# Powered above-knee prosthetic legs, pair

**Who and why**
- For adults without legs above the knee and without arms. They cannot push up from a chair, hold a rail or break a fall, so the knees must supply the effort.
- Each pair is built for one wearer, with a prosthetist and a helper at hand. Five pairs a year.

**What it must do**
- Carry a wearer of up to 60 kg, walking with the whole weight on one leg.
- Give 60 N m at each knee for rising from an ordinary chair and for stairs.
- Resist 90 N m at one knee in a stumble.
- Bend from straight to at least 105°, at 180°/s or more when walking.
- On loss of power or a program fault, let the wearer down at under 45°/s with 60 N m on the knee.
- Give the helper a stop control that works without software, and a one-handed release for each leg.

**Limits**
- Pair: 12 kg at most.
- Knee, cables aside: 120 mm wide and 90 mm front to back at most, to go under trousers.

**Must fit**
- First wearer: knee axis 404 mm above the floor; limbs flexed 12° (right) and 18° (left), to casts supplied. Later wearers differ in height.
- Silicone liners with an M10 thread in the end.
- The clinic's 30 mm modular prosthetic system: pyramids, four-hole plates (M6 on a 36 mm square), 4 mm key.
- Size 22 sandals.
- 29.6 V supply (33.6 V charged), two-pole T-plug. No cable between the legs.

**Fitting**
- Tilt of ±5° at socket, knee and ankle; 8 mm fore and aft; free twist of the shank.

**Surroundings and standard**
- Dry indoor floors, 10 to 30 °C.
- Structure to ISO 10328 for a 60 kg wearer.

**Design reasoning**

## What a 60 kg wearer asks of one leg

I allow 5.4 kg for each leg. In walking, one leg carries the wearer and the other leg: 1.2 × 9.81 × (60 + 5.4) = 770 N. For push-off I take 1.5 body weights, about 900 N, on the keel's tip 118 mm ahead of the ankle. That is 106 N m at the ankle. The knee needs 60 N m driven and 90 N m held. These are separate cases, because friction in a reducer hinders driving and helps holding.

## Fitting the drive into a 90 mm knee

| Option | Sized at the limits | Result |
|---|---|---|
| Screw actuator behind the shank | 40 mm crank, half its lever left at the ends of 120°: 60 / 0.020 = 3 kN, 69 mm stroke | Takes the battery's place and ties shank length and twist to the actuator |
| Planetary gears on the axis | Three 5:1 stages of about 18 mm each: 54 mm long, against 28 mm for a strain wave set | Knee grows from 106 to about 132 mm wide |
| Strain wave, size 20 | 70 mm ring, then 2.6 mm barrel, 1.4 mm gap and 6.5 mm bridge on each side: 91 mm | Just too deep |
| Strain wave, size 17 | 60 mm ring: 81 mm drum | Chosen |

The flexspline is fixed to the thigh and the circular spline to the shank, so a 120:1 set gives 121 motor turns for one knee turn. With 0.048 N m/A and 70% efficiency:

- rated: 0.42 × 121 × 0.7 = 35.6 N m, taken as 35 N m
- driven peak at 17.2 A: 17.2 × 0.048 × 121 × 0.7 = 70 N m
- held at 13 A: 13 × 0.048 × 121 / 0.7 = 108 N m

The driver gives 18.5 A. The reducer must be the high-torque type, with 70 N m repeated and 112 N m momentary. At 29.6 V the unloaded knee turns at 29.6 / 0.048 / 121 = 5.1 rad/s, or 292°/s. I expect 230°/s under load.

## Carrying the leg past the gears

The thigh side is an arched bridge let into two side plates. The shank side is a block with a barrel inside the arch. Two thin-section bearings, 29 mm apart, carry the barrel, so the gears carry torque only. With 900 N and a 30 N m side moment, the motor-side bearing sees 0.74 × 900 + 30 / 0.029 = 1.7 kN, of 4 kN static. A shim ground 0.02 mm over the measured gap preloads the pair.

Six M5 screws hold the flexspline by friction to 6 × 9 kN × 0.15 × 9.5 mm = 77 N m. Two 3 mm dowels take the rest up to 112 N m: 35 / (2 × 10.75 mm) = 1.6 kN each.

At full extension a rubber pad gives 0.6 mm, then the bridge meets metal cheeks. Should the ankle's full 106 N m reach the knee, they carry 106 / 0.037 = 2.9 kN on 17 mm², about 170 MPa of 500.

## Standing and failing without a brake

Both knee pyramids stand 20 mm ahead of the axis. Weight through them presses the knee straight with 770 × 0.020 = 15 N m, and no current.

A friction brake would hold a bent knee, but the drum has no dry room for one. Instead, transistors short the motor windings whenever the drive is not running. The knee then yields slowly, by estimate 13°/s at 42 N m and 29°/s at 90 N m. The latching stop button holds the run circuit through no processor.

Sitting down and descending return energy. What a full pack refuses goes into two 12 ohm resistors bedded in the motor plate: 2 × 33.8² / 12 = 190 W.

## A flexed limb over a straight shank

Stacking lock and pyramid under the limb's end is simple. With flexed limbs it would set the socket 55 to 58 mm further back and add 770 × 0.055 = 42 N m that bends the knee. So the lock hangs in front, and an anchor plate with a filler wedge joins the socket behind it. Four M5 screws run through steel sleeves into steel bars above the socket floor, so no plastic carries their preload.

The liner's pin clicks past a pinion on a one-way clutch. A 6.5 mm push on a button disengages it.

## Shank and foot

The 30 × 2 mm pylon is 226 mm long and is cut to each wearer. Push-off gives 106 N m / 1,155 mm³ + 900 N / 176 mm² = 97 MPa, of about 240. A dovetail under the knee slides 10 mm forward, or back with its receiver turned round. The tube clamp gives twist. It is set so that the knees bend straight ahead while the feet stay toed out. Were the knees turned out 9° as well, the brims would meet when both pass about 46°, too early for sitting down. As set, with both knees at 105°, the brims' inner edges stand about 25 and 20 mm from the middle, so 45 mm apart.

The ankle's pyramid is milled in one with the foot plate. A separate one, drawn down by an M6 screw, would lift at one edge above 14 kN × 4.4 mm = 62 N m, and push-off would tire the screw. The solid neck sees 106 N m / 350 mm³ = 303 MPa in bending, of about 850. The knee's pyramids are bored for a screw: with the same moment their necks see 106 N m / 335 mm³ = 320 MPa, and 110 MPa from the screw. These sums, like the pylon's, are static: fatigue, with the notch at the necks' 1.5 mm root radius, must still be worked out.

## Ten knees a year: no moulds for metal or caps

| Pieces | Material | Process and what it asks |
|---|---|---|
| Knee blocks, plates, covers | Aluminium 7075-T6 | Milled and turned; bearing seats concentric with their pilots |
| Pyramids, foot plate, receivers, tube socket | Stainless 420, 34 HRC | Turned, milled, hardened; hard enough for 15 N m set screws |
| Pylon | Aluminium 6061-T6 | Sawn tube |
| Rotor shaft, lock body, guide and button | Stainless 303 | Milled or turned |
| Anchor plate, anchor bars | Stainless 304 | Milled; laser-cut |
| Shim, bearing retainer | Stainless 430 | Laser-cut; shim ground |
| Lock pinion | 16MnCr5 | Hobbed, case-hardened |
| Caps, battery holders | PETG | Filament-printed |
| Fillers, end cups | PA12 | Printed from powder to each cast |
| Sockets | Clear copolyester | Vacuum-formed; the liner's fit stays visible above the casting tape |
| Pads | NBR and natural rubber | Cut from strip, cord or bar |

Reducer, frameless motor, bearings, encoders, carbon keel, foot shells, liners and battery are bought.

## Leads across a moving knee

Each leg has its own pack behind the pylon. Its lead enters the motor cap high at the back, so bending slackens it. A flat cable crosses the bridge through a 4 mm hole. Board sockets face the caps, which come off with six screws each once the clear tape across the front is peeled off.

## Building and servicing

1. Build foot, shank, motor side and output side separately.
2. Measure the bearing gap in a dry build and grind the shim.
3. Mesh the two splines in view, then turn the wave generator in last.
4. Fit the boards, zero the joint encoder on the stop, then fit the caps.
5. Bolt the anchor plate to the socket before wrapping it.
6. Join the leg, align it and torque the set screws.

## Check against the brief

| Target | Verdict |
|---|---|
| 60 kg wearer, ISO 10328 | Not met: the slide and the knee's pyramid seats must first be made stronger. Then the whole leg is to be tested; only the keel is bought as tested |
| 60 N m driven | The motor meets it for short efforts: 70 N m at 70% efficiency. The structure isn't shown to: the knee's pyramid seats open at 62 N m, too close, and need the firmer hold named below. Long stairs are to be tested, as the lasting rating is 35 N m: by heat, 60 N m may fill (35 / 60)² = 34% of the time, and the share that stairs take must first be worked out |
| 90 N m in a stumble | Not met: the motor holds 108 N m, but the slide needs friction above about 71 N m, and the knee's pyramid seats open at 62 N m. The slide must hold push-off's 106 N m without friction, by M8 screws in a deeper dovetail; their number and its depth are still to be worked out |
| 105° bend | Met: 120° at each knee alone; with both at 105° the brims stay about 45 mm apart |
| 180°/s | To be tested: 230°/s expected |
| Let-down under 45°/s | To be tested: the estimates lie below it |
| Stop control; one-handed release | Met: each knee has its own stop button; one finger holds the release in while the leg is drawn off |
| 12 kg a pair | Not shown: 10.8 kg is my allowance, 2 × 5.4 kg. The parts' masses must be added up, with boards and leads, and a pair weighed |
| 120 × 90 mm knee | Met: 106 mm over the button; 81 mm deep at the drum, 85 mm with the four-hole receiver. The socket's lock, above the drum, reaches up to 100 mm ahead of the axis |
| Knee axis 404 mm; other heights | Met: the pylon is cut to length |
| Limb angles, M10 liner, modular system, sandals, supply | Met, but for the key: sockets flexed 12° and 18°; M10 pin; 30 mm tube, pyramids, M6 on a 36 mm square; size 22 foot with a split toe; 29.6 V pack and T-plug in each leg. The 4 mm key is missed at the tube clamp's M4 and the slide's M6 screws, which take 3 mm; they must become M5 and M8 |
| ±5° tilt, 8 mm, twist | Met: ±7°, 10 mm, free |
| Dry indoor use, 10 to 30 °C | Met for dry rooms; there is no weather sealing. The heat of motor and pack in a 30 °C room is still to be calculated and measured |

Weak spots, open unless the brief allows them:

- The knee's pyramid seats start to open at 14 kN × 4.4 mm = 62 N m, so they lift at one edge in a stumble, which tires their screws. They must be held down with over 106 N m / 4.4 mm = 24 kN; how is to be worked out, as an M8 screw's head leaves the flanks too thin for the set screws.
- Low seats ask up to 1.5 N m/kg, or 90 N m. A 60 kg wearer needs help there; the brief asks for ordinary chairs only.
- Without power a bent knee sinks, as the brief allows; it does not lock.
- The stops are no buffers at full speed, so the controller must still be programmed to slow the knee over the last 15° before each. From 230°/s, or 4 rad/s, the rotor and the swinging shank, about 0.6 kg m² at the knee, ask for 0.6 × 4² / (2 × 0.26) = 18 N m.
- The knees bend straight ahead over toed-out feet. The pair must still be tried on the wearer, to 105°, for brims and gait.
- The pack holds 29.6 × 1.3 = 38 Wh; running time is not yet known. It must be measured, and the buyer asked how long a charge should last.

The model that follows doesn't yet have the stronger slide, the stronger hold on the knee's pyramids or the tube clamp's M5 screw. No leg is released before all three are made, and nobody stands on one before a test leg with them, which is never worn, has passed ISO 10328.

design.py (build123d, millimetres) builds the pieces and their assembly, and ends with product, the parts list, where each made piece names the folder of its shop programs. Its other words: bodies: what moves as one, the first standing still; joins: how the copies of a body hold; joints: a tree, each at 0 in the pose drawn; stops: copies that meet at the end of a range; couples: gears, screws, belts and cables; springs: their two ends; cables: drawn only; order: each copy with the way it comes from, and how far; show: about six seconds of the product at work; carries: the load of its use; yearly: how many are made in a year; spec: the ratings, loads, sizes and flows of such a product; drives: what moves each axis; balances: it walks, flies, swims or balances; unit: two parts of one bought reducer or screw. Part 1 of 3:

FILE: design.py
"""A pair of powered above-knee prostheses: socket with pin lock, motor knee, modular shank and passive foot."""

import math
from bisect import bisect
from functools import cache
from itertools import accumulate

from build123d import *


SIDES = ("Right", "Left")  # the wearer's; the two knees are one and the same unit

# ---- Stance and alignment, as the prosthetist sets them
ANKLE_AT = {"Right": (-105, -2), "Left": (104, 3)}
FOOT_TURN = {"Right": -11, "Left": 5}
ANKLE_TILT = {"Right": 1, "Left": 2.8}  # sideways, set by the ankle receiver's screws
KNEE_TURN = {"Right": 0, "Left": 0}  # set at the tube clamp: both knees bend straight ahead, which keeps the brims apart
LOCK_AT = {"Right": (-9, -78, 51), "Left": (1, -75, 58)}  # where the pin leaves the lock, from the knee's centre
SOCKET_TILT = {"Right": (-12, 0), "Left": (-18, -5)}  # flexion and abduction built into the socket
ANKLE_Z, KNEE_Z = 78.5, 404
SLIDE = 8  # the knee stands this far forward on its dovetail
FLEXION = 120

# ---- Rating
WEARER_KG, LEG_KG = 60, 5.4  # the heaviest wearer, for keel, shank, knee and socket alike
STANCE, RISING = 1.2, 1  # one leg's load in walking, in body weights; one knee's torque in rising and on stairs, in N m a kilogram

# ---- Screws: pitch, tapping drill, clearance hole
METRIC = {2: (0.4, 1.6, 2.4), 2.5: (0.45, 2.05, 2.9), 3: (0.5, 2.5, 3.4), 4: (0.7, 3.3, 4.5), 5: (0.8, 4.2, 5.5), 6: (1, 5, 6.6), 8: (1.25, 6.8, 9), 10: (1.5, 8.5, 11)}
CAP_HEADS = {2: (3.8, 1.5), 2.5: (4.5, 2), 3: (5.5, 2.5), 4: (7, 3), 5: (8.5, 4), 6: (10, 5)}  # ISO 4762: head, key
BUTTON_HEADS = {2.5: (4.7, 1.4, 1.5), 3: (5.7, 1.65, 2), 6: (10.5, 3.3, 4)}  # ISO 7380: head, height, key
FINE_PITCH = 1  # of the lock guide

# ---- Prosthetic pyramid and receiver (the modular standard); z counts from the pyramid's base
DOME_R, DOME_DROP, DOME_EDGE, DOME_H = 22, 13.5, 0.5, 5.5
PYRAMID_NECK, PYRAMID_H, PYRAMID_D, FLANK = 12.8, 16.5, 21, 15
ROOT_Z, ROOT_R = 6.5, 1.5  # the flanks rise from a radius
PYRAMID_SCREW_Z, PYRAMID_SINK_D, PYRAMID_TAP = 10.5, 10.3, 11.5  # an M6 of class 12.9 draws it down with 14 kN
DOWEL, DOWEL_X, DOWEL_OUT = (4, 10), 9.5, 2.8  # two dowels set its flanks square and take the twist
DOWEL_PLAY, DOWEL_ROOM, DOWEL_DRILL = 0.03, 0.3, (0.2, 0.6)  # how much smaller than the reamer the drill is, and how much deeper it goes
RECEIVER_RIM, RECEIVER_BORE, RECEIVER_D = 2.2, 23, 38
POCKET_W, POCKET_R, POCKET_Z = 25.4, 7, 17.5  # room for 7 degrees of tilt
PINCH_D, PINCH_Z = 8, 11.5  # four M8 set screws, and where they meet the flanks

# ---- Foot; the right one, toes to -y, big toe to +x
FOOT_H = 67
FOOT_PLAN = [(-170, 46, 37), (-125, 47, 38), (-100, 48, 38), (-70, 44, 34), (-35, 37, 31), (5, 32, 32), (30, 31, 32), (60, 29, 29)]  # y, outer side, inner side
FOOT_ROWS = [  # z, nose, heel, per cent of the plan's outer and inner side, fullness
    (0, -126, 46, 84, 76, 3.4), (3, -130, 53, 95, 92, 3.4), (9, -132, 56, 100, 100, 3.4), (17, -131, 56, 98, 101, 3.4), (24, -123, 55, 92, 98, 3.1),
    (31, -106, 52, 88, 96, 2.6), (40, -82, 49, 88, 96, 2.3), (50, -60, 44, 90, 96, 2.2), (60, -44, 38, 91, 95, 2.2), (FOOT_H, -37, 35, 90, 93, 2.2)]
FOOT_LEVELS = [0, 1, 3, 6, 9, 12, 14.5, 16.5, 18, 19.5, 21, 22.5, 24, 26, 28.5, 31.5, 35, 39, 44, 50, 56, 62, FOOT_H]
SOLE, KEEL_BED, HEEL_LIP = 6, 4, (33, 15)  # the keel lies in a bed, its toe under the roof and its heel under a lip
FOOT_ROOM = [  # the hollow for the keel
    (9, -112, 44, 72, 80, 4), (17, -112, 49, 78, 86, 3.6), (24, -104, 49, 76, 85, 3.2), (31, -91, 47, 76, 84, 2.9), (40, -71, 44, 76, 83, 2.7),
    (50, -53, 39, 78, 83, 2.6), (60, -39, 35, 77, 81, 2.7), (69, -30.5, 31.5, 73, 76, 2.8)]
TOE_LINE = [  # x, y and per cent of height along the toes' tips and creases, from the little toe inward
    (-45, -125, 84), (-42, -140, 84), (-38, -147, 86), (-35, -148, 84), (-33, -148, 77), (-31, -153, 86), (-27, -158, 92), (-23, -158, 89), (-21, -158, 81),
    (-19, -162, 90), (-15, -165, 96), (-11, -164, 93), (-9, -162, 85), (-7, -165, 94), (-3, -167, 100), (2, -164, 94), (5, -156, 72), (9, -162, 98),
    (14, -166, 108), (20, -167, 111), (26, -164, 109), (32, -152, 106), (36, -130, 100)]
TOE_ROWS = [(0, 80), (3, 95), (8, 100), (13, 97), (17, 86), (20, 62), (23, 28), (26, 5), (29, 0), (120, 0)]  # z, per cent of the toes' length
TOE_SPLIT = (5.5, -130, 4.5)  # x, y of its root, width
NAILS = [(18, -156, 19, 17, 15), (-3, -160, 16.5, 8, 8), (-15, -158, 16, 7, 8), (-27, -152, 15.3, 7, 7), (-38, -141, 14, 5, 6)]  # x, y, z, width, length
NAIL_SLOPE = 20
SEAM_Z, SEAM_W, SEAM_DEPTH = 10, 0.5, 0.4  # the mould's parting line
KEEL_W, KEEL_TOP, KEEL_T, KEEL_END_R = 38, 42.5, 6, 10  # carbon laminate: a forefoot spring, and a split heel leaf that grows from its toe
KEEL_BACK, KEEL_BEND, KEEL_FORK, KEEL_BALL, KEEL_TIP = 28, -38, -90, -99, -118
LEAF_T, LEAF_TOP, LEAF_CROWN, LEAF_HEEL, LEAF_SPLIT = 4, 16, 16, (32, 40), (13, -29)
BLOCK_W, BLOCK_R, BLOCK_HOLE = 30, 4, 22  # the block between keel and foot plate
FOOT_BOLT_Y, FOOT_WASHER = 21, (6.4, 12, 1.6)
FOOT_PLATE_Z, FOOT_PLATE_T, FOOT_BOSS_D = 68.5, 7, 35
FOOT_PLATE = [(-28, 11), (-5, 20), (5, 20), (28, 10)]  # y, half width
CUSHION_L = 26  # 70 Shore A

# ---- Shank
TUBE_D, TUBE_WALL = 30, 2  # the 30 mm prosthetic pylon
ANKLE_SLEEVE_D, ANKLE_SHOULDER, ANKLE_BLEND, ANKLE_SEAT, ANKLE_H = 33, 16.5, 8, 21.5, 45.5
SLIDE_H, DOVETAIL_H, DOVETAIL_MOUTH, DOVETAIL_FLANK, DOVETAIL_PLAY = 32, 11, 13, 14, 0.2
SLIDE_SCREW_D, SLIDE_SCREW_Z = 6, 24.6  # two hardened screws, tightened to 6.5 N m, hold the dovetail's shoulders shut
SLIDE_SCREWS = {"Slide screw": (1, 16), "Short slide screw": (-10, 12)}  # forward of the centre, and length
DOG, TRACK, TRACK_L = (4, 3.25), (4.4, 2.5), 22  # the dog points run in a closed track, so a slack slide stays captive
SLEEVE_D, SLEEVE_L, SLEEVE_FLOOR, SLEEVE_FLANGE_D, SLEEVE_PLAY, SLIT, SLIT_L = 32.6, 32, 4, 35, 0.04, 2, 20
COLLAR_D, COLLAR_H, COLLAR_LUG, COLLAR_LUG_Y, COLLAR_BOLT_X, COLLAR_BOLT_SEAT = 38, 15, 24.7, 11, 20, 7
COLLAR_STUD_TURN, COLLAR_STUD_R = -65, 18.6
BATTERY, BATTERY_Y, BATTERY_R, BATTERY_UP = (35, 36, 104), 40, 4, 23
BATTERY_TURN = {"Right": 28, "Left": -4}
BALANCE_PLUG, BALANCE_POLES, BALANCE_PITCH = (24.8, 7.8, 4.1), 9, 2.5  # JST XH; it hangs on its lead under the pack
BALANCE_AT = {"Right": (2, 42), "Left": (-3, 31)}
BAND_Z, BAND_PITCH, BAND_H, BAND_WALL = {"Right": 275, "Left": 283}, 52, 8, 2.2
BAND_SCREW_X, BAND_LUG, BAND_GAP = 19, 4, 1
TAPE_T, TAPE_W, TAPE_Z = 0.3, 26, -35

# ---- Knee; x points back, y up and z along the axis toward the motor; angles count from x
DRUM_D, PLATE_IN, PLATE_OUT = 81, 17, 28
SPIGOT_D, SPIGOT_Z = 66, 35
CAP_D, CAP_FLANGE, CAP_OUT, CAP_WALL, CAP_EDGE = 67, 38, 52, 2, 3.5
CAP_SCREW_Z, CAP_SCREW_R, CAP_SCREWS = 32, 37.5, range(30, 360, 60)
LOAD_LINE = -20  # both blocks stand ahead of the axis, so that weight holds the knee straight
UPPER_D, UPPER_TOP, UPPER_BLEND, SCOOP_R, SCOOP_FROM = 36, 46, 5, 24, 152
BRIDGE_R, BRIDGE_HALF, BRIDGE_FROM, BRIDGE_TO, BRIDGE_CORNER = 34, 22, 42, 180, 1.6
SEAM_SAW, SEAM_TURNS = (20, 0.5, 0.3), (156, 184)  # a fine line down the middle of its front: the saw's diameter, width and depth of cut
BRIDGE_SCREW_R, BRIDGE_SCREWS, BRIDGE_SEAT, BRIDGE_TAP = 37.2, (53, 78, 107, 139, 172), 24.8, 8.5
BRIDGE_PLAY, BRIDGE_LEAD, SINK_D, CLOSE_M3, CLOSE_M25, CAP_TAP = 0.05, 0.5, 5.8, 3.2, 2.7, 4.3
LOWER_D, LOWER_FOOT, BARREL_R, BARREL_HALF = 38, -42, 32.6, 10.5
NECK_FACET = (1.2, 3.5)  # a small facet under the extension pad: its depth and height
STEP_D, STEP_Z, RELIEF_R = 61, 16.5, (36.8, 41.2)
PAD_D, PAD_L = 6, 18  # the stop for full flexion, 90 Shore A
FRONT_PAD, FRONT_PAD_R, PAD_SQUEEZE = (6, 6, 16), 1.6, 0.6  # the extension pad gives this much, then the bridge bears on the metal cheeks beside it
TAPE_FROM, TAPE_TO = 153, 179
BUTTON_AT, BUTTON_D, BUTTON_HOLE, BUTTON_DEPTH, BUTTON_TRAVEL = (-8, 13), 12, 13, 11, 1.5
SOUND_D, SOUND_Z, SOUND_TURNS = 2, -45, range(-60, -20, 8)  # the buzzer is heard through the back of the cap
PLUG, PLUG_DEPTH, PLUG_AT, PLUG_LEAN = (13, 7.6, 14), 5.2, (28, -46, 17), 14  # T-plug; it hangs in the battery lead, behind the knee
SUPPLY_TURN, SUPPLY_D, SUPPLY_Z = 43, 1.8, 31.3  # the lead leaves high at the back, so that bending slackens it
GROMMET, GROMMET_R, GROMMET_SQUEEZE = (6.4, 7, 6.6), 33.6, 1  # the cap squeezes it onto the lead
# Strain wave reducer, cup set 17
RATIO, SPLINE_Z, SPLINE_D, SPLINE_W, SPLINE_PCD, SPLINE_SCREWS, PITCH_D = 120, -6.5, 60, 6.5, 54, 12, 43.2
CUP_L, CUP_BOSS_D, CUP_BOSS_T, CUP_BORE, CUP_PCD, CUP_SCREWS, CUP_SCREW_D = 21.4, 27.2, 3, 10, 19, 6, 5
CUP_DOWEL, CUP_DOWEL_PCD, CUP_DOWELS, CUP_DOWEL_PLAY = (3, 8), 21.5, (30, 210), 0.01  # two dowels between the screws key the flexspline to the output plate; the clamp ring covers them
WAVE_D, WAVE_HUB_D, WAVE_HUB_L = 41, 18.8, 11.1
CUP_ROOM_D, CUP_RELIEF, CLAMP_T, CLAMP_PILOT, SPLINE_TAP = 45, 0.9, 2.5, 4, 6.5
OLDHAM, OLDHAM_Z = (15, 0.3), (7.5, 9.3)  # the coupling's disc lets the wave generator centre itself in the circular spline
SPLINE_SEAT, SPLINE_SINK, COVER_PLAY = 8, 5.7, 0.01  # the circular spline's twelve screws also bolt the gear cover down
ORING_D, ORING_CORD, ORING_GLAND = 46, 1, (48.4, 0.75)
# Bearings as bore, outside, width, and where they start
CUP_BEARING, CUP_BEARING_Z, HUB_SHOULDER_D = (50, 65, 7), -25, 53.6
HUB_BEARING, HUB_BEARING_Z = (35, 47, 7), 4
ROTOR_BEARING, ROTOR_BEARING_Z, ROTOR_PRESS = (8, 16, 5), (6.5, 35), 0.008  # a k5 journal
PRESS, LIGHT_PRESS, SLIP = 0.02, 0.01, 0.02  # the main bearings' inner rings are pressed on hubs finished to their measured bores; their outer rings slide in, and retaining compound fixes them
SHIM, PRELOAD = (60.8, 64.6, 1), 0.02  # the shim is ground to each knee's measured gap and this much more, which preloads both main bearings
RETAINER, RETAINER_R, RETAINER_SCREWS, RETAINER_TAP, RETAINER_NIP = (13.6, 29, 1.5), 12, 3, 5.2, 0.02  # it clamps the first rotor bearing against the reducer's thrust
WAVE_WASHER = (12.8, 15.6, 0.2, 0.9)  # bore, outside, sheet and working height; it preloads the rotor's bearings with 20 N
# Frameless motor 50 x 14 and its housing
STATOR_D, STATOR_BORE, STACK, STACK_Z, WINDING, SLOTS, POLES = 50, 35, 14, 19.5, 4, 18, 20
ROTOR_D, ROTOR_BORE, ROTOR_OVER = 33.8, 26, 2
CAN_D, CAN_Z, WEB_Z, COLLAR_RING_D = 60, 39.5, (11.6, 14.5), 62
MOTOR_COVER_T, COVER_PILOT, COVER_LIP = 1.5, 38.4, 0.8
SHAFT_END, SHAFT_SHOULDER_D, END_TAP = 41.4, 10.4, 8
KEY, KEY_DEPTH, KEY_Z = (2, 8), 1.2, -0.5
MAGNET, WASHER_T = (6, 2.5), 1
# The chopper's two resistors and a thermistor between them are bedded in the motor plate with heat-conducting resin
RESISTOR, RESISTOR_R, RESISTOR_TURNS, THERMISTOR, THERMISTOR_R = (6, 20), 29, (281, 303), (3, 15), 27.5
CARTRIDGE_TOP, CARTRIDGE_PLAY, CARTRIDGE_ROOM = 38, 0.1, 0.6
# Boards, encoder and cable ways
BOARD_D, BOARD_T, BOARD_SCREW_R, BOARD_SCREWS, COVER_SCREWS, CAN_TAP = 61.4, 1.6, 27.4, (15, 135, 255), (75, 195, 315), 7.5
DRIVER_GAP, CONTROLLER_GAP, SPACER_D = 2.5, 5, 6
BUS_TURN, BUS_HOLE_D, WAY_R, WAY_W, WAY_Z = 62, 4, 29.4, 6, 30
PHASE_TURN, PHASE_R, PHASE_SLOT = 346, 21, (16, 5.8)  # the motor's plugs pass through this slot in the cover
MR30, MR30_PITCH, MR30_MOUTH, MR30_NOSE, MR30_PLUG = (11.4, 5.2, 9), 3.5, 13.2, 5.5, 7  # AMASS MR30: the socket's body, its mouth from its pins, the plug's two lengths
MR30_AT, MR30_HOLE, CROWN_RELIEF = (-10.2, 9.4), 1.9, 0.8  # its middle pin on the driver board; the cap's crown is thinner over it
DRIVER_TURN, HEAT_PAD, HEAT_PAD_AT = 105, (24, 9), (-5, 18)  # the pad leads the bridge's heat into the motor cover
RING_T, READER_R, READER_TURN, READER, READER_SCREWS = 1.5, 24.2, 315, (12, 6), 9
PAD_CIRCLE, SUPPLY_PITCH = 28.2, 3.4  # where the battery lead is soldered in
BUS_PLUG_R, READER_PLUG_R, BUTTON_PLUG = 22.5, 11, (2, 3)  # the sockets' mouths; all are on the faces toward the caps
DUMP_PLUG_R, DUMP_PITCH, HEAT_PLUG = 26, 1.5, (23.5, -8.4)
PHASE_NOTCH, BUS_NOTCH, READER_NOTCH, BUTTON_NOTCH = (18, 13), (25.5, 5), (19, 5), (11, 5)  # where each notch in a board starts, and its width
DUMP_NOTCH, DUMP_WAY = (27, 10.4), (26, 16)  # the same for the resistors' leads, in the board and in the motor cover

# ---- Socket; z runs up the lock pin from the lock's underside
SOCKET_RECEIVER_D, FOUR_HOLE, FOUR_HOLE_W, FOUR_HOLE_R, FOUR_HOLE_Z = 37, 36, 48, 7, (13, 17)  # four-hole plate: M6 on a 36 mm square
ANCHOR_T, ANCHOR_RECESS, ANCHOR_MOUTH, ANCHOR_TAP = 7, (18, 1.5), (38, 7.5, 25), 9.5
ANCHOR_X, ANCHOR_ROWS = 10, {"Front": (-10, 15, 25), "Rear": (10, 25, 35)}  # four M5 from below: each pair's y, and the lengths of its sleeves and screws
ANCHOR_SLEEVE, ANCHOR_BAR, ANCHOR_PLAY = (5.2, 8), (10, 5), 0.2  # they draw two steel bars in the end cup down on the sleeves, so no plastic carries their preload
ANCHOR_SINK_D, ANCHOR_SUNK = 11.2, 1.5  # the heads lie this far under the plate's face
ANCHOR_RAMP, ANCHOR_BEVEL = (2.7, 32), (6, 1.5)  # where the ramp starts, and its slope; the front edge clears the socket's end
LOCK_D, LOCK_H, LOCK_FLATS, LOCK_SCREW_R, LOCK_SCREWS, LOCK_TAP = (46, 50), 24, 45, 19.3, (30, 150, 270), 7.2
FACET_Y, FACET_SLOPE = 8, 28  # the lock is bevelled in front and behind, where the key for the front set screw passes under it
PIN_D, PIN_OUT, PIN_STUD, PIN_PITCH, PIN_GROOVE, PIN_GROOVES = 7, 17, 13, 3.4, (4.6, 2), range(-8, 3)  # grooved right to its nose
PIN_NOSE = (2, 1.5, 3.2)  # the flat, height and radius of its round end
PIN_HEX, PIN_HEX_H = 13, 4  # a 13 mm spanner tightens it in the liner
FUNNEL_D, FUNNEL_MOUTH, FUNNEL_UNDER = 24, 22.6, 0.5  # the lock's funnel rises through the socket's floor and ends just under the dish
END_CUP_FLOOR, DISH_SLOPE, KEY_WAY_D = 9, 35, 3.2  # the end cup's dish leads the pin from the socket's wall to the funnel; a key reaches the lock's screws through it
PINION_Y, PINION_Z, PINION_FACES, RELEASE = -9.8, 13, (-3.4, 3.1), 6.5
PINION_TEETH, PINION_MODULE, PINION_SHIFT, PINION_STUB, PINION_SHAFT = 12, 1, 0.3, (4, -12), 5.99
CLUTCH, GUIDE_THREAD_D, GUIDE_THREAD, SPRING_SEAT = (6, 10, 12), 16, (9, 16), 20  # the clutch lets the pin in and not out
GUIDE_D, GUIDE_HEX, GUIDE_HEX_AT, GUIDE_END = 18, 17, (31, 41), 42.5
KNOB_D, KNOB_AT, KNOB_THREAD = 12.4, (35, 53), 7
SPRING_D, SPRING_WIRE, SPRING_COILS, SPRING_FREE = 10, 0.7, 5, 24
SOCKET_WALL, SOCKET_FLOOR, LINER_WALL, LINER_FLOOR, LINER_BOWL, WRAP_T = 6, 6, 6, 18, 70, 3.6
LOCK_SINK_D, SOCKET_PLAY = 9.1, 0.2
SOCKET_ROWS = {  # z, x from, x to, front, back, fullness
    "Right": [(LOCK_H, -27, 27, -27, 27, 2), (30, -33, 37, -33, 41, 2), (37, -39, 47, -38, 55, 2), (48, -45, 55, -44, 67, 2), (66, -52, 62, -48, 75, 2),
              (96, -62, 67, -53, 80, 2), (140, -68, 70, -58, 82, 2), (280, -77, 79, -67, 91, 2)],
    "Left": [(LOCK_H, -27, 27, -27, 27, 2), (30, -35, 35, -33, 41, 2), (37, -43, 43, -38, 53, 2), (48, -50, 50, -44, 64, 2), (66, -56, 56, -48, 72, 2),
             (96, -61, 61, -52, 77, 2), (140, -64, 63, -54, 80, 2), (280, -73, 71, -63, 89, 2)]}
FILLER_ROWS = {  # from the knee's centre
    "Right": [(63, -29, 28, -47, 9, 4), (74, -37, 31, -50, 16, 3), (92, -47, 37, -60, 21, 2.3), (135, -52, 34, -66, 18, 2)],
    "Left": [(63, -35, 28, -47, 9, 4), (77, -45, 31, -50, 17, 3), (92, -53, 34, -56, 23, 2.4), (115, -56, 36, -62, 26, 2.2), (170, -54, 34, -56, 26, 2)]}
BRIM_Z, BRIM_SLOPE, LINER_OVER = 232, 10, 25  # the brim rises to the outer side
BRIM_ROLL, BRIM_OUT, BRIM_GROIN, BRIM_SEAT = 10, 11, 8.5, 22  # it rolls outward all round, least between the thighs, and widens behind into a seat for the ischium
BRIM_EDGE, BRIM_CHAMFER = 3, 1.5  # its edge is rounded above and broken below, and polished
WRAP_TOP, WRAP_NECK = 179, {"Right": 17, "Left": 29}
WINDOW, WINDOW_Z, WINDOW_X = (22, 38), 63, {"Right": -4, "Left": -5}
WRAP_LAPS = {"Right": [(68, 0), (108, -3), (160, 0)], "Left": [(92, -5), (108, -3), (143, -4), (160, 0)]}  # height and slope of the tape's edges
LAP_W, LAP_DEPTH = 1.5, 0.6

# ---- Sizes that follow from these
SLOPE, DOVETAIL_SLOPE = math.tan(math.radians(FLANK)), math.tan(math.radians(DOVETAIL_FLANK))
SLIDE_Z = KNEE_Z + LOWER_FOOT - SLIDE_H
PYLON_Z = ANKLE_Z + ANKLE_SEAT
PYLON_L = SLIDE_Z - SLEEVE_FLOOR - PYLON_Z
CUP_Z = SPLINE_Z - CUP_L
COVER_Z = SPLINE_Z + SPLINE_W
SHAFT_START = SPLINE_Z + 0.3
MOTOR_COVER_Z = CAN_Z + MOTOR_COVER_T
DRIVER_Z = MOTOR_COVER_Z + DRIVER_GAP
CONTROLLER_Z = -SPIGOT_Z - CONTROLLER_GAP
PAD_R = BARREL_R + PAD_D / 2
PAD_HALF = math.degrees(math.asin(PAD_D / 2 / PAD_R))
PAD_TURN = BRIDGE_FROM - FLEXION - PAD_HALF
CHIN_X, CHIN_Y = LOAD_LINE - LOWER_D / 2, -FRONT_PAD[1]
FOUR_HOLE_FACE = UPPER_TOP + FOUR_HOLE_Z[1]
COVER_LIP_Z = ROTOR_BEARING_Z[1] + ROTOR_BEARING[2] + WAVE_WASHER[3]
RETAINER_Z = ROTOR_BEARING_Z[0] + ROTOR_BEARING[2]
SHIM_Z = CUP_BEARING_Z - SHIM[2]
DUMP_TURN = sum(RESISTOR_TURNS) / 2
FLOOR_Z = LOCK_H + SOCKET_FLOOR
LINER_Z = FLOOR_Z + END_CUP_FLOOR
PIN_WAY_D = FUNNEL_D + SOCKET_PLAY
UP, DOWN = (Align.CENTER, Align.CENTER, Align.MIN), (Align.CENTER, Align.CENTER, Align.MAX)


# ======== Frames

def polar(r, turn):
    return r * math.cos(math.radians(turn)), r * math.sin(math.radians(turn))


def radial(r, turn, z):
    """A place on a circle, with its z pointing outward."""
    return Rot(0, 0, turn) * Pos(r, 0, z) * Rot(0, 90, 0)


def round_about(r, turns, z, flip=False):
    return [Pos(*polar(r, turn), z) * Rot(180 * flip, 0, 0) for turn in turns]


def evenly(count):
    return [360 * k / count for k in range(count)]


def socket_on_knee(side):
    return Pos(*LOCK_AT[side]) * Rot(*SOCKET_TILT[side], 0)


class Leg:
    """The frames of one leg, from the floor up."""

    def __init__(self, side):
        self.foot = Pos(*ANKLE_AT[side], 0) * Rot(0, 0, FOOT_TURN[side])
        self.foot_pyramid = self.foot * Pos(0, 0, ANKLE_Z)
        self.ankle = self.foot_pyramid * Pos(0, 0, -DOME_DROP) * Rot(0, ANKLE_TILT[side], 0) * Pos(0, 0, DOME_DROP)
        self.shank = self.ankle * Pos(0, 0, -ANKLE_Z) * Rot(0, 0, KNEE_TURN[side] - FOOT_TURN[side])
        self.pack = self.shank * Pos(0, 0, BAND_Z[side]) * Rot(0, 0, BATTERY_TURN[side])
        self.collar = self.shank * Pos(0, 0, SLIDE_Z - SLEEVE_L)
        self.knee = self.shank * Pos(0, -SLIDE - LOAD_LINE, KNEE_Z)
        self.drum = self.knee * Plane.YZ.location
        self.under = self.knee * Pos(0, LOAD_LINE, LOWER_FOOT) * Rot(180, 0, 0)
        self.over = self.knee * Pos(0, LOAD_LINE, UPPER_TOP)
        self.socket = self.knee * socket_on_knee(side)
        self.lock = self.socket * Rot(0, 0, 180 * (side == "Left"))  # both buttons face inward
        self.release = self.lock * PINION_AXIS


PINION_AXIS = Pos(0, PINION_Y, PINION_Z) * Plane.YZ.location
LEGS = {side: Leg(side) for side in SIDES}


# ======== Shared features

def half_section(*corners):
    """The sketch of a turned piece. A corner is (diameter, z), then its chamfer (its radius, if negative), then the radius of the arc that leads to it."""
    points = [(c[0] / 2, c[1]) for c in corners]
    with BuildSketch(Plane.XZ) as sketch:
        with BuildLine():
            for k, corner in enumerate(corners):
                if len(corner) > 3:
                    RadiusArc(points[k - 1], points[k], corner[3])
                else:
                    Line(points[k - 1], points[k])
        make_face()
        for point, corner in zip(points, corners):
            if len(corner) > 2 and corner[2]:
                (chamfer if corner[2] > 0 else fillet)(sketch.vertices().sort_by_distance(point)[0], abs(corner[2]))
    return sketch.sketch


def turned(section):
    with BuildPart() as piece:
        revolve(section, Axis.Z)
    return piece.part


def sleeve(bore, outside, length, z=0):
    return turned(half_section((bore, z), (outside, z), (outside, z + length), (bore, z + length)))


def hole(d, depth):
    Cylinder(d / 2, depth, align=DOWN, mode=Mode.SUBTRACT)


def drilled_depth(d, depth):
    return depth + 1.6 * METRIC[d][0]


def tapped(d, depth):
    """A blind thread, with the drilled hole under it."""
    hole(d, depth)
    hole(METRIC[d][1], drilled_depth(d, depth))


def dowel_drill(d):
    return round(d - DOWEL_DRILL[0], 1)


def reamed(d, depth):
    """A blind dowel hole, with the drilled hole under it."""
    hole(d, depth)
    hole(dowel_drill(d), depth + DOWEL_DRILL[1])


def key_socket(flats, depth):
    with BuildPart() as recess:
        with BuildSketch():
            RegularPolygon(flats / 2, 6, major_radius=False)
        extrude(amount=-depth)
    return recess.part


def blend(rows, at):
    """The row between the given ones, on curves that never overshoot them."""
    steps = [b[0] - a[0] for a, b in zip(rows, rows[1:])]
    rates = [[(v - u) / h for u, v in zip(a, b)] for a, b, h in zip(rows, rows[1:], steps)]
    slopes = [rates[0], *([2 * p * q / (p + q) if p * q > 0 else 0 for p, q in zip(a, b)] for a, b in zip(rates, rates[1:])), rates[-1]]
    k = min(max(bisect([row[0] for row in rows], at) - 1, 0), len(steps) - 1)
    t, h = (at - rows[k][0]) / steps[k], steps[k]
    return [(1 + 2 * t) * (1 - t) ** 2 * a + t * (1 - t) ** 2 * h * p + t * t * (3 - 2 * t) * b + t * t * (t - 1) * h * q
            for a, b, p, q in zip(rows[k], rows[k + 1], slopes[k], slopes[k + 1])]


def levels(rows, start, count):
    """Heights that lie evenly along the skin."""
    fine = [blend(rows, start + (rows[-1][0] - start) * k / 400) for k in range(401)]
    run = [0, *accumulate(math.hypot(b[0] - a[0], max(abs(v - u) for u, v in zip(a[1:5], b[1:5]))) for a, b in zip(fine, fine[1:]))]
    return [fine[min(bisect(run, run[-1] * k / (count - 1) - 1e-6), 400)][0] for k in range(count)]


def oval(turn, fullness):
    u, v = polar(1, turn)
    r = (abs(u) ** fullness + abs(v) ** fullness) ** (1 / fullness)
    return u / r, v / r


def skin(outlines, turns):
    knots = [*turns, turns[0] + 360]
    return Solid.make_loft([Wire([Edge.make_spline([Vector(p) for p in points], periodic=True, parameters=knots)]) for points in outlines])


def offset_row(rows, z, grow):
    """The four sides at one height, each offset square to its own line."""
    near = [(out, blend(rows, z + up)) for out, up in (polar(grow, turn) for turn in range(-90, 91, 3))]
    return [way * (max if grow > 0 else min)(way * row[i] + out for out, row in near) for i, way in ((1, -1), (2, 1), (3, -1), (4, 1))]


def bulb(rows, grow=0.0, start=None):
    """A smooth upright body through rows, grown or shrunk by a wall."""
    outlines, turns, start = [], evenly(16), start or rows[0][0]
    for z in (start + (rows[-1][0] - start) * (k / 18) ** 1.7 for k in range(19)):  # closer where it bends most
        (x0, x1, y0, y1), fullness = offset_row(rows, z, grow), blend(rows, z)[5]
        outlines.append([((x0 + x1 - v * (x1 - x0)) / 2, (y0 + y1 + u * (y1 - y0)) / 2, z) for u, v in (oval(turn, fullness) for turn in turns)])
    return skin(outlines, turns)


# ======== Foot

def foot_body(rows, heights, toes=()):
    """A loft through level outlines, whose nose is drawn out into toes."""
    _, outer_side, inner_side = blend(FOOT_PLAN, TOE_LINE[0][1])
    marks = {turn: None for turn in evenly(24) if not (toes and 110 < turn < 250)}
    for toe in toes:
        across, full = (2 * toe[0] + outer_side - inner_side) / (outer_side + inner_side), rows[0][5]
        marks[180 + math.degrees(math.atan2(across, (1 - abs(across) ** full) ** (1 / full)))] = toe
    outlines = []
    for z in heights:
        _, nose, heel, outer, inner, full = blend(rows, z)
        outlines.append([])
        for turn in sorted(marks):
            along, across = oval(turn, full)
            y = (heel + nose + along * (heel - nose)) / 2
            _, x0, x1 = blend(FOOT_PLAN, y)
            x = (x1 * inner * (1 - across) - x0 * outer * (1 + across)) / 200
            if marks[turn]:
                toe_x, tip, high = marks[turn]
                out = blend(TOE_ROWS, z * 100 / high)[1] / 100
                x, y = x + (toe_x - x) * out ** 3, y + (tip - y) * out
            outlines[-1].append((x, y, z))
    return skin(outlines, sorted(marks))


def keel_plan(play=0.0):
    with BuildSketch() as plan:
        with Locations((0, (KEEL_TIP + LEAF_HEEL[1]) / 2)):
            RectangleRounded(KEEL_W + 2 * play, LEAF_HEEL[1] - KEEL_TIP + 2 * play, KEEL_END_R + play)
    return plan.sketch


def foot_room():
    with BuildPart() as room:
        add(foot_body(FOOT_ROOM, levels(FOOT_ROOM, FOOT_ROOM[0][0], 12)))
        with Locations((0, HEEL_LIP[0], 0)):
            Box(2 * KEEL_W, KEEL_W, HEEL_LIP[1], align=(Align.CENTER, Align.MIN, Align.MIN), mode=Mode.SUBTRACT)
        extrude(keel_plan(0.1).moved(Pos(0, 0, SOLE)), amount=KEEL_BED)
    return room.part


@cache
def make_right_foot_shell():
    with BuildPart() as shell:
        add(foot_body(FOOT_ROWS, FOOT_LEVELS, TOE_LINE))
        parting = section(section_by=Plane.XY.offset(SEAM_Z), mode=Mode.PRIVATE).moved(Pos(0, 0, -SEAM_Z))
        x, root, width = TOE_SPLIT
        with BuildSketch(Plane.XY.offset(-1)):
            with Locations((x, root - 25)):
                SlotOverall(50, width, rotation=90)
        extrude(amount=30, mode=Mode.SUBTRACT)
        for x, y, z, width, length in NAILS:
            with BuildSketch(Plane(Pos(x, y, z) * Rot(NAIL_SLOPE, 0, 0))):
                RectangleRounded(width, length, 0.4 * width)
            extrude(amount=5, mode=Mode.SUBTRACT)
        with BuildSketch(Plane.XY.offset(SEAM_Z)):
            offset(parting, SEAM_W, mode=Mode.ADD)
            offset(parting, -SEAM_DEPTH, mode=Mode.SUBTRACT)
        extrude(amount=SEAM_W / 2, both=True, mode=Mode.SUBTRACT)
        add(foot_room(), mode=Mode.SUBTRACT)
    return shell.part


def make_left_foot_shell():
    with BuildPart() as shell:
        add(mirror(make_right_foot_shell(), Plane.YZ, mode=Mode.PRIVATE))
    return shell.part


def make_keel():
    under, bed, (heel, end), (split, split_from) = KEEL_TOP - KEEL_T, SOLE + KEEL_BED, LEAF_HEEL, LEAF_SPLIT
    corners = [  # y, z, radius
        (KEEL_BACK, KEEL_TOP, 0), (KEEL_BEND, KEEL_TOP, 26), (KEEL_BALL, bed, 30), (KEEL_TIP, bed, 0), (KEEL_TIP, SOLE + 1.5, 0), (KEEL_BALL - 8, SOLE, 30), (KEEL_FORK + 4, SOLE, 40),
        (-LEAF_CROWN, LEAF_TOP - LEAF_T, 40), (LEAF_CROWN - 0.6, LEAF_TOP - LEAF_T, 12), (heel - 2.6, SOLE, 12), (end, SOLE, 0), (end, bed, 0), (heel - 2, bed, 8), (LEAF_CROWN, LEAF_TOP, 14),
        (-LEAF_CROWN, LEAF_TOP, 40), (KEEL_FORK, bed, 1.5), (KEEL_BEND + 1.5, under, 20), (KEEL_BACK, under, 0)]
    with BuildPart() as keel:
        with BuildSketch(Plane.YZ) as side:
            Polygon(*[(y, z) for y, z, _ in corners], align=None)
            for y, z, radius in corners:
                if radius:
                    fillet(side.vertices().sort_by_distance((y, z))[0], radius)
        extrude(amount=KEEL_W, both=True)
        extrude(keel_plan(), amount=KEEL_TOP + 1, mode=Mode.INTERSECT)
        with BuildSketch():  # the bolts are reached through the heel's split
            with Locations((0, end)):
                SlotOverall(2 * (end - split_from), split, rotation=90)
        extrude(amount=LEAF_TOP + 1, mode=Mode.SUBTRACT)
        with Locations(*[(0, y, KEEL_TOP) for y in (-FOOT_BOLT_Y, FOOT_BOLT_Y)]):
            hole(METRIC[6][2], KEEL_T)
    return keel.part


def make_heel_cushion():
    with BuildPart() as cushion:
        with Locations((0, 0, LEAF_TOP)):
            Box(KEEL_W, CUSHION_L, KEEL_TOP - KEEL_T - LEAF_TOP, align=UP)
    return cushion.part


def make_ankle_block():
    with BuildPart() as block:
        with BuildSketch():
            RectangleRounded(BLOCK_W, 2 * KEEL_BACK, BLOCK_R)
        extrude(amount=FOOT_PLATE_Z - KEEL_TOP)
        Hole(BLOCK_HOLE / 2)
        with Locations((0, -FOOT_BOLT_Y), (0, FOOT_BOLT_Y)):
            Hole(METRIC[6][2] / 2)
    return block.part


def make_foot_plate():
    with BuildPart() as plate:
        with BuildSketch() as outline:
            Polygon(*[(x, y) for y, x in FOOT_PLATE], *[(-x, y) for y, x in FOOT_PLATE[::-1]], align=None)
            fillet(outline.vertices(), 4)
        extrude(amount=FOOT_PLATE_T)
        Cylinder(FOOT_BOSS_D / 2, ANKLE_Z - FOOT_PLATE_Z, align=UP)
        add(make_pyramid(False).moved(Pos(0, 0, ANKLE_Z - FOOT_PLATE_Z)))
        with Locations((0, -FOOT_BOLT_Y), (0, FOOT_BOLT_Y)):
            Hole(6 / 2)
    return plate.part


# ======== Pyramids, receivers and shank

def dome_d(z):
    return 2 * math.sqrt(DOME_R ** 2 - (z + DOME_DROP) ** 2)


def pyramid_section(screw=True):
    """Without a screw it is solid, and one with the foot plate."""
    bored = [(PYRAMID_SINK_D, PYRAMID_H), (PYRAMID_SINK_D, PYRAMID_SCREW_Z), (METRIC[6][2], PYRAMID_SCREW_Z)]
    return half_section((METRIC[6][2] * screw, 0), (dome_d(DOME_EDGE), 0), (dome_d(DOME_EDGE), DOME_EDGE), (dome_d(DOME_H), DOME_H, 0, -DOME_R), (PYRAMID_D, DOME_H), (PYRAMID_D, PYRAMID_H, 2),
                        *(bored if screw else [(0, PYRAMID_H)]))


def flank_x(z):
    return PYRAMID_NECK / 2 + (z - ROOT_Z) * SLOPE


def make_pyramid(screw=True):
    with BuildPart() as pyramid:
        revolve(pyramid_section(screw), Axis.Z)
        with BuildSketch(*[Plane.XZ.rotated((0, 0, turn)) for turn in evenly(4)]):
            with Locations(Pos(flank_x(ROOT_Z), ROOT_Z) * Rot(0, 0, -FLANK)):
                RectangleRounded(PYRAMID_H, PYRAMID_H, ROOT_R, align=(Align.MIN, Align.MIN))
        extrude(amount=PYRAMID_D, both=True, mode=Mode.SUBTRACT)
        if screw:
            with Locations(*round_about(DOWEL_X, (0, 180), 0, True)):
                reamed(DOWEL[0] + DOWEL_PLAY, DOWEL_OUT + DOWEL_ROOM)
    return pyramid.part


def pyramid_seat():
    """The thread and the two dowel holes under a pyramid."""
    tapped(6, PYRAMID_TAP)
    with Locations((-DOWEL_X, 0), (DOWEL_X, 0)):
        reamed(DOWEL[0] - LIGHT_PRESS, DOWEL[1] - DOWEL_OUT)


def make_dowel(d, length):
    return turned(half_section((0, 0), (d, 0, 0.4), (d, length, 0.4), (0, length)))


def dome_seat():
    """The corners of a receiver's seat, from its bore to its rim."""
    return (RECEIVER_BORE, math.sqrt(DOME_R ** 2 - RECEIVER_BORE ** 2 / 4) - DOME_DROP), (dome_d(RECEIVER_RIM), RECEIVER_RIM, 0, DOME_R)


def pinch_axes():
    """Where the four set screws meet the flanks; z points out along each screw."""
    return [Rot(0, 0, turn) * Pos(flank_x(PINCH_Z), 0, PINCH_Z) * Rot(0, 90 + FLANK, 0) for turn in evenly(4)]


def pocket_outline():
    with BuildSketch() as outline:
        RectangleRounded(POCKET_W, POCKET_W, POCKET_R)
    return outline.sketch


def receiver_cuts():
    """The square pocket and the four threads of every receiver."""
    with BuildPart() as cuts:
        extrude(pocket_outline(), amount=POCKET_Z)
        with Locations(*pinch_axes()):
            Cylinder(PINCH_D / 2, 20, align=UP)
    return cuts.part


def ankle_receiver_section():
    return half_section(*dome_seat(), (RECEIVER_D, RECEIVER_RIM, 0.8), (RECEIVER_D, ANKLE_SHOULDER, -ANKLE_BLEND), (ANKLE_SLEEVE_D, ANKLE_SEAT, -ANKLE_BLEND),
                        (ANKLE_SLEEVE_D, ANKLE_H, 0.4), (TUBE_D + 0.1, ANKLE_H, 0.4), (TUBE_D + 0.1, ANKLE_SEAT), (RECEIVER_BORE, ANKLE_SEAT))


def make_ankle_receiver():
    with BuildPart() as receiver:
        revolve(ankle_receiver_section(), Axis.Z)
        add(receiver_cuts(), mode=Mode.SUBTRACT)
    return receiver.part


def make_pylon():
    with BuildPart() as tube:
        Cylinder(TUBE_D / 2, PYLON_L, align=UP)
        Hole(TUBE_D / 2 - TUBE_WALL)
    return tube.part


def slide_receiver_section():
    return half_section(*dome_seat(), (RECEIVER_D - 3, RECEIVER_RIM, 0.4), (RECEIVER_D, 12), (RECEIVER_D, SLIDE_H - 5), (RECEIVER_D - 2, SLIDE_H, 0.4),
                        (0, SLIDE_H), (0, POCKET_Z), (RECEIVER_BORE, POCKET_Z))


def dovetail_x(depth):
    return DOVETAIL_MOUTH / 2 + depth * DOVETAIL_SLOPE


def slide_screw_axis(y=0):
    """Where a screw of the slide meets the tongue's flank; z points out along it."""
    return Pos(dovetail_x(SLIDE_H - SLIDE_SCREW_Z) - DOVETAIL_PLAY / 2, y, SLIDE_SCREW_Z) * Rot(0, 90 - DOVETAIL_FLANK, 0)


def slide_track():
    """The track in the tongue's flank, in the tube socket's frame."""
    with BuildSketch(Plane(Pos(0, 0, SLIDE_H) * Rot(180, 0, 0) * slide_screw_axis() * Pos(0, 0, -TRACK[1]))) as track:
        SlotCenterToCenter(TRACK_L, TRACK[0], rotation=90)
    return track.sketch


def make_slide_receiver():
    floor, wide = SLIDE_H - DOVETAIL_H, dovetail_x(DOVETAIL_H)
    with BuildPart() as receiver:
        revolve(slide_receiver_section(), Axis.Z)
        add(receiver_cuts(), mode=Mode.SUBTRACT)
        with BuildSketch(Plane.XZ):
            Polygon((-wide, floor), (wide, floor), (dovetail_x(0), SLIDE_H), (-dovetail_x(0), SLIDE_H), align=None)
        extrude(amount=RECEIVER_D, both=True, mode=Mode.SUBTRACT)
        with Locations(*[slide_screw_axis(y) for y, _ in SLIDE_SCREWS.values()]):
            Cylinder(SLIDE_SCREW_D / 2, 20, align=UP, mode=Mode.SUBTRACT)
    return receiver.part

def tube_socket_section(stock=0.0):
    top, bead = DOVETAIL_H - 0.3, COLLAR_H - SLEEVE_L
    bore, outside = TUBE_D + SLEEVE_PLAY - 2 * stock, SLEEVE_D - SLEEVE_PLAY + 2 * stock
    return half_section((0, -SLEEVE_FLOOR), (bore, -SLEEVE_FLOOR), (bore, -SLEEVE_L, 0.4), (outside, -SLEEVE_L, 0.3), (outside, bead),
                        (SLEEVE_D + 1, bead), (SLEEVE_D + 1, -SLEEVE_FLOOR), (SLEEVE_FLANGE_D, -3), (SLEEVE_FLANGE_D, top, 0.6), (0, top))


def make_tube_socket():
    neck, wide = dovetail_x(0) - DOVETAIL_PLAY / 2, dovetail_x(DOVETAIL_H) - DOVETAIL_PLAY / 2
    with BuildPart() as socket:
        revolve(tube_socket_section(), Axis.Z)
        with BuildSketch(Plane.XZ):
            Polygon((neck, 0), (TUBE_D, 0), (TUBE_D, DOVETAIL_H), (wide, DOVETAIL_H), align=None)
            mirror(about=Plane.YZ)
        extrude(amount=TUBE_D, both=True, mode=Mode.SUBTRACT)
        extrude(slide_track(), amount=TRACK[1] + 1, mode=Mode.SUBTRACT)
        with BuildSketch(Plane.YZ):
            with Locations((0, -SLEEVE_L)):
                SlotOverall(2 * SLIT_L, SLIT, rotation=90)
        extrude(amount=TUBE_D, mode=Mode.SUBTRACT)
        with Locations(radial(TUBE_D, COLLAR_STUD_TURN, COLLAR_H / 2 - SLEEVE_L)):
            hole(METRIC[3][2], TUBE_D)
    return socket.part


def collar_bolt_axis():
    return Pos(COLLAR_BOLT_X, -COLLAR_BOLT_SEAT, COLLAR_H / 2) * Rot(90, 0, 0)


def collar_outline():
    with BuildSketch() as outline:
        Circle(COLLAR_D / 2)
        Rectangle(COLLAR_LUG, 2 * COLLAR_LUG_Y, align=(Align.MIN, Align.CENTER))
        fillet(outline.vertices().group_by(Axis.X)[-2], 3.5)
        fillet(outline.vertices().group_by(Axis.X)[-1], 1)
    return outline.sketch


def make_clamp_collar():
    with BuildPart() as collar:
        with BuildSketch():
            add(collar_outline())
            Circle(SLEEVE_D / 2, mode=Mode.SUBTRACT)
            Rectangle(COLLAR_D, SLIT, align=(Align.MIN, Align.CENTER), mode=Mode.SUBTRACT)
        extrude(amount=COLLAR_H)
        with Locations(collar_bolt_axis()):
            Cylinder(7.5 / 2, COLLAR_D, align=UP, mode=Mode.SUBTRACT)
            hole(METRIC[4][2], COLLAR_BOLT_SEAT)
            hole(4, COLLAR_D)
        with Locations(radial(COLLAR_STUD_R, COLLAR_STUD_TURN, COLLAR_H / 2)):
            Cylinder(3, 2, align=UP, mode=Mode.SUBTRACT)
            hole(3, 5)
    return collar.part


def make_adapter_tape():
    """Grey tape round the left leg's slide."""
    def wound(grow):
        with BuildPart() as body:
            with BuildSketch(Plane.XY.offset(COLLAR_H - SLEEVE_L)):
                with Locations((0, -0.2)):
                    SlotCenterToCenter(0.4, SLEEVE_D + 1.1 + 2 * grow, rotation=90)
            for z in (-4, 0.5):
                with BuildSketch(Plane.XY.offset(z)):
                    with Locations((0, -SLIDE / 2)):
                        SlotCenterToCenter(SLIDE, RECEIVER_D - 1.7 + 2 * grow, rotation=90)
            loft(ruled=True)
        return body.part

    with BuildPart() as tape:
        add(wound(TAPE_T))
        add(wound(0), mode=Mode.SUBTRACT)
    return tape.part


def make_battery():
    with BuildPart() as pack:
        with Locations((0, BATTERY_Y, BATTERY_UP)):
            Box(*BATTERY, align=DOWN)
        fillet(pack.edges(), BATTERY_R)
    return pack.part


def make_balance_plug():
    with BuildPart() as plug:
        Box(*BALANCE_PLUG, align=DOWN)
        with Locations((0, 0, -BALANCE_PLUG[2])), GridLocations(BALANCE_PITCH, 0, BALANCE_POLES, 1):
            Box(1.2, 3, 1, align=UP, mode=Mode.SUBTRACT)
    return plug.part


def band_half(way, lug):
    """Half a ring round the pylon, with a lug at each end."""
    with BuildSketch() as half:
        Circle(TUBE_D / 2 + BAND_WALL)
        Rectangle(2 * BAND_SCREW_X + 6, BAND_GAP + 2 * lug)
        Circle(TUBE_D / 2, mode=Mode.SUBTRACT)
        with Locations((0, way * (BAND_GAP / 2 - TUBE_D / 2))):
            Rectangle(2 * TUBE_D, TUBE_D, mode=Mode.SUBTRACT)
    return half.sketch


def band_screw_axes():
    return [Pos(x, -BAND_GAP / 2 - BAND_LUG, 0) * Rot(90, 0, 0) for x in (-BAND_SCREW_X, BAND_SCREW_X)]


def make_battery_band():
    with BuildPart() as band:
        extrude(band_half(-1, BAND_LUG), amount=BAND_H / 2, both=True)
        with Locations(*band_screw_axes()):
            hole(2.6, TUBE_D)
    return band.part


def make_battery_cradle():
    width, depth = BATTERY[0] + 0.3, BATTERY[1] + 0.3
    with BuildPart() as cradle:
        with BuildSketch():
            add(band_half(1, 2 * BAND_LUG))
            with Locations((0, TUBE_D / 2 + 0.1)):
                Rectangle(TUBE_D / 2, BATTERY_Y - (depth + TUBE_D) / 2 - 1, align=(Align.CENTER, Align.MIN))
            with Locations((0, BATTERY_Y)):
                RectangleRounded(width + 2 * BAND_WALL, depth + 2 * BAND_WALL, BATTERY_R + BAND_WALL)
                RectangleRounded(width, depth, BATTERY_R, mode=Mode.SUBTRACT)
        extrude(amount=BAND_H / 2, both=True)
        with Locations(*band_screw_axes()):
            hole(1.7, BAND_GAP + 3 * BAND_LUG)
    return cradle.part


def make_battery_tape():
    """Grey tape round pylon and battery together."""
    def girth(grow):
        x, y, r, big = BATTERY[0] / 2 - BATTERY_R, BATTERY_Y - BATTERY[1] / 2 + BATTERY_R, BATTERY_R + grow, TUBE_D / 2 + grow
        turn = math.degrees(math.atan2(y, x) - math.acos((big - r) / math.hypot(x, y)))
        (ax, ay), (bx, by) = polar(big, turn), polar(r, turn)
        with BuildSketch() as outline:
            Circle(big)
            with Locations((0, BATTERY_Y)):
                RectangleRounded(BATTERY[0] + 2 * grow, BATTERY[1] + 2 * grow, r)
            Polygon((-ax, ay), (ax, ay), (x + bx, y + by), (-x - bx, y + by), align=None)
        return outline.sketch

    with BuildPart() as tape:
        extrude(girth(TAPE_T), amount=TAPE_W / 2, both=True)
        extrude(girth(0), amount=TAPE_W, both=True, mode=Mode.SUBTRACT)
    return tape.part


# ======== Knee: the parts that the shop makes

def bridge_outline(play=0.0, outside=DRUM_D / 2):
    """The arch over the barrel, which is let into both side plates."""
    inside, first, last = BRIDGE_R - play, BRIDGE_FROM - math.degrees(play / BRIDGE_R), BRIDGE_TO + math.degrees(play / BRIDGE_R)
    with BuildSketch() as arch:
        with BuildLine():
            for r in (inside, outside):
                CenterArc((0, 0), r, first, last - first)
            for turn in (first, last):
                Line(polar(inside, turn), polar(outside, turn))
        make_face()
        fillet([v for v in arch.vertices() if math.hypot(v.X, v.Y) < inside + 0.1], BRIDGE_CORNER - play)
    return arch.sketch


def seat_axis(y):
    """The middle of a block's seat for its pyramid."""
    return Pos(LOAD_LINE, y, 0) * Rot(-math.copysign(90, y), 0, 0)


def pyramid_axis(y):
    """The same, turned so that the dowels lie along the knee's axis."""
    return seat_axis(y) * Rot(0, 0, 90)


def upper_head():
    """The round head of the upper block: it blends into the drum, and is scooped in front."""
    core = DRUM_D / 2 - 0.3
    with BuildPart() as head:
        Cylinder(core, DRUM_D, rotation=(0, 0, -90))
        with Locations(seat_axis(UPPER_TOP)):
            Cylinder(UPPER_D / 2, UPPER_TOP, align=DOWN, rotation=(0, 0, 180))
        fillet(head.edges().filter_by(GeomType.BSPLINE), UPPER_BLEND)
        with BuildSketch():
            Circle(core + 0.1)
            Polygon((0, 0), (DRUM_D, 0), (DRUM_D, DRUM_D), (-DRUM_D, DRUM_D), polar(DRUM_D, SCOOP_FROM), align=None)
            with Locations(polar(core + SCOOP_R, SCOOP_FROM)):
                Circle(SCOOP_R, mode=Mode.SUBTRACT)
        extrude(amount=BRIDGE_HALF, both=True, mode=Mode.INTERSECT)
        extrude(bridge_outline(-2, DRUM_D), amount=DRUM_D, both=True, mode=Mode.INTERSECT)
    return head.part


def seam_path():
    (saw, _, deep), (first, last) = SEAM_SAW, SEAM_TURNS
    return Edge.make_circle((DRUM_D + saw) / 2 - deep, start_angle=first, end_angle=last)


def make_upper_block():
    with BuildPart() as block:
        extrude(bridge_outline(), amount=BRIDGE_HALF, both=True)
        add(upper_head())
        with BuildSketch():
            SlotArc(seam_path(), SEAM_SAW[0])
        extrude(amount=SEAM_SAW[1] / 2, both=True, mode=Mode.SUBTRACT)
        with Locations(pyramid_axis(UPPER_TOP)):
            pyramid_seat()
        for way in (1, -1):
            with Locations(*round_about(BRIDGE_SCREW_R, BRIDGE_SCREWS, way * BRIDGE_HALF, way < 0)):
                tapped(3, BRIDGE_TAP)
        with Locations(polar(BRIDGE_SCREW_R, BUS_TURN)):
            Hole(BUS_HOLE_D / 2)
    return block.part


def front_pad_pocket():
    with BuildSketch(Plane.YZ.offset(CHIN_X)) as pocket:
        with Locations((CHIN_Y, 0)):
            RectangleRounded(2 * FRONT_PAD[1], FRONT_PAD[2], FRONT_PAD_R, align=(Align.MIN, Align.CENTER))
    return pocket.sketch


def make_lower_block():
    r = PAD_D / 2
    cheek_turn = BRIDGE_TO - math.degrees(math.asin((r - PAD_SQUEEZE) / PAD_R))
    (front_x, _), (back_x, back_y) = polar(PAD_R, cheek_turn), polar(PAD_R, PAD_TURN)
    back, hub, shoulder, seat = back_x - r, CUP_BEARING[0] + LIGHT_PRESS, CUP_BEARING_Z + CUP_BEARING[2], SPLINE_D + SLIP
    with BuildPart() as block:
        with Locations(seat_axis(LOWER_FOOT)):
            Cylinder(LOWER_D / 2, CHIN_Y - LOWER_FOOT, align=DOWN)
        with BuildSketch():
            with Locations((CHIN_X, CHIN_Y)):
                Polygon((0, 0), (0, -NECK_FACET[1]), (NECK_FACET[0], 0), align=None)
        extrude(amount=BARREL_HALF, both=True, mode=Mode.SUBTRACT)
        for way in (1, -1):  # room for the side plates
            relief = half_section((0, way * BARREL_HALF), (2 * RELIEF_R[0], way * BARREL_HALF), (2 * RELIEF_R[1], way * STEP_Z), (2 * RELIEF_R[1], way * PLATE_OUT), (0, way * PLATE_OUT))
            revolve(relief, Axis.Z, mode=Mode.SUBTRACT)
        with BuildSketch():  # the barrel, with the extension stop in front and a round seat for the flexion pad
            with BuildLine():
                barrel = CenterArc((0, 0), BARREL_R, PAD_TURN, cheek_turn - PAD_TURN)
                RadiusArc(barrel @ 1, (front_x, -PAD_SQUEEZE), r)
                Polyline((front_x, -PAD_SQUEEZE), (CHIN_X, -PAD_SQUEEZE), (CHIN_X, CHIN_Y), (front_x, CHIN_Y), (front_x, LOWER_FOOT), (back, LOWER_FOOT), (back, back_y))
                RadiusArc((back, back_y), barrel @ 0, r)
            make_face()
        extrude(amount=BARREL_HALF, both=True)
        revolve(half_section((0, 0), (STEP_D, 0), (STEP_D, -STEP_Z), (HUB_SHOULDER_D, -STEP_Z), (HUB_SHOULDER_D, shoulder), (hub, shoulder), (hub, CUP_BEARING_Z, 0.4), (0, CUP_BEARING_Z)), Axis.Z)
        revolve(half_section((0, BARREL_HALF), (seat + 1.6, BARREL_HALF), (seat, BARREL_HALF - 0.8), (seat, SPLINE_Z), (CUP_ROOM_D, SPLINE_Z),
                             (CUP_ROOM_D, CUP_BEARING_Z), (0, CUP_BEARING_Z)), Axis.Z, mode=Mode.SUBTRACT)
        with Locations(*round_about(SPLINE_PCD / 2, evenly(SPLINE_SCREWS), SPLINE_Z)):
            tapped(3, SPLINE_TAP)
        extrude(front_pad_pocket(), amount=FRONT_PAD[0], dir=(1, 0, 0), mode=Mode.SUBTRACT)
        with Locations(pyramid_axis(LOWER_FOOT)):
            pyramid_seat()
    return block.part


def make_stop_pad():
    with BuildPart() as pad:
        Cylinder(PAD_D / 2, PAD_L)
    return pad.part


def make_extension_pad():
    with BuildPart() as pad:
        with BuildSketch():
            RectangleRounded(*FRONT_PAD[1:], FRONT_PAD_R)
        extrude(amount=FRONT_PAD[0])
    return pad.part


def gear_cover_section():
    """It is piloted in the barrel and bolted down on the circular spline; the wave generator passes through its bore."""
    outside, top, (gland, deep) = SPLINE_D + SLIP - COVER_PLAY, HUB_BEARING_Z + HUB_BEARING[2], ORING_GLAND
    seat = HUB_BEARING[1] + SLIP
    return half_section((CUP_ROOM_D, COVER_Z + deep), (gland, COVER_Z + deep), (gland, COVER_Z), (outside, COVER_Z, 0.5), (outside, top, 0.4), (seat, top, 0.3), (seat, HUB_BEARING_Z),
                        (seat - 3.4, HUB_BEARING_Z), (seat - 3.4, COVER_Z + 1.5), (CUP_ROOM_D, COVER_Z + 1.5))


def spline_screw_seats():
    """They are open to the rim."""
    with BuildSketch() as seats:
        with PolarLocations(SPLINE_PCD / 2 + 2, SPLINE_SCREWS):
            SlotCenterToCenter(4, SPLINE_SINK)
    return seats.sketch


def make_gear_cover():
    with BuildPart() as cover:
        revolve(gear_cover_section(), Axis.Z)
        extrude(spline_screw_seats().moved(Pos(0, 0, SPLINE_SEAT)), amount=HUB_BEARING[2], mode=Mode.SUBTRACT)
        with PolarLocations(SPLINE_PCD / 2, SPLINE_SCREWS):
            Hole(CLOSE_M3 / 2)
    return cover.part


def make_bearing_shim():
    return sleeve(*SHIM)


def make_bearing_retainer():
    with BuildPart() as retainer:
        add(sleeve(*RETAINER))
        with PolarLocations(RETAINER_R, RETAINER_SCREWS):
            Hole(CLOSE_M25 / 2)
    return retainer.part


def way_slot(turn):
    """A slot in from the rim, for leads."""
    with BuildSketch() as slot:
        with Locations(polar(WAY_R + 5, turn)):
            SlotCenterToCenter(10, WAY_W, rotation=turn)
    return slot.sketch


def bridge_seat(way):
    """The recess in a side plate, with a lead-in at its mouth."""
    outline = bridge_outline(BRIDGE_PLAY, DRUM_D).moved(Pos(0, 0, way * PLATE_IN))
    with BuildPart() as seat:
        extrude(Face(outline.wire().offset_2d(BRIDGE_LEAD, Kind.INTERSECTION)), amount=BRIDGE_LEAD, both=True)
        chamfer(seat.faces().sort_by(Axis.Z, reverse=way > 0)[0].edges(), BRIDGE_LEAD)
        extrude(outline, amount=BRIDGE_HALF - PLATE_IN, dir=(0, 0, way))
    return seat.part


def side_plate_cuts(way):
    """What both side plates share: the bridge's seat and screws, the caps' threads and the bus cable's way."""
    add(bridge_seat(way), mode=Mode.SUBTRACT)
    with Locations(*round_about(BRIDGE_SCREW_R, BRIDGE_SCREWS, way * PLATE_OUT, way < 0)):
        hole(SINK_D, PLATE_OUT - BRIDGE_SEAT)
        hole(CLOSE_M3, PLATE_OUT - BRIDGE_HALF)
    with Locations(polar(BRIDGE_SCREW_R, BUS_TURN)):
        Hole(BUS_HOLE_D / 2)
    with Locations(*[radial(SPIGOT_D / 2, turn, way * CAP_SCREW_Z) for turn in CAP_SCREWS]):
        tapped(2, CAP_TAP)
    extrude(way_slot(BUS_TURN).moved(Pos(0, 0, way * WAY_Z)), amount=CAP_OUT, dir=(0, 0, way), mode=Mode.SUBTRACT)
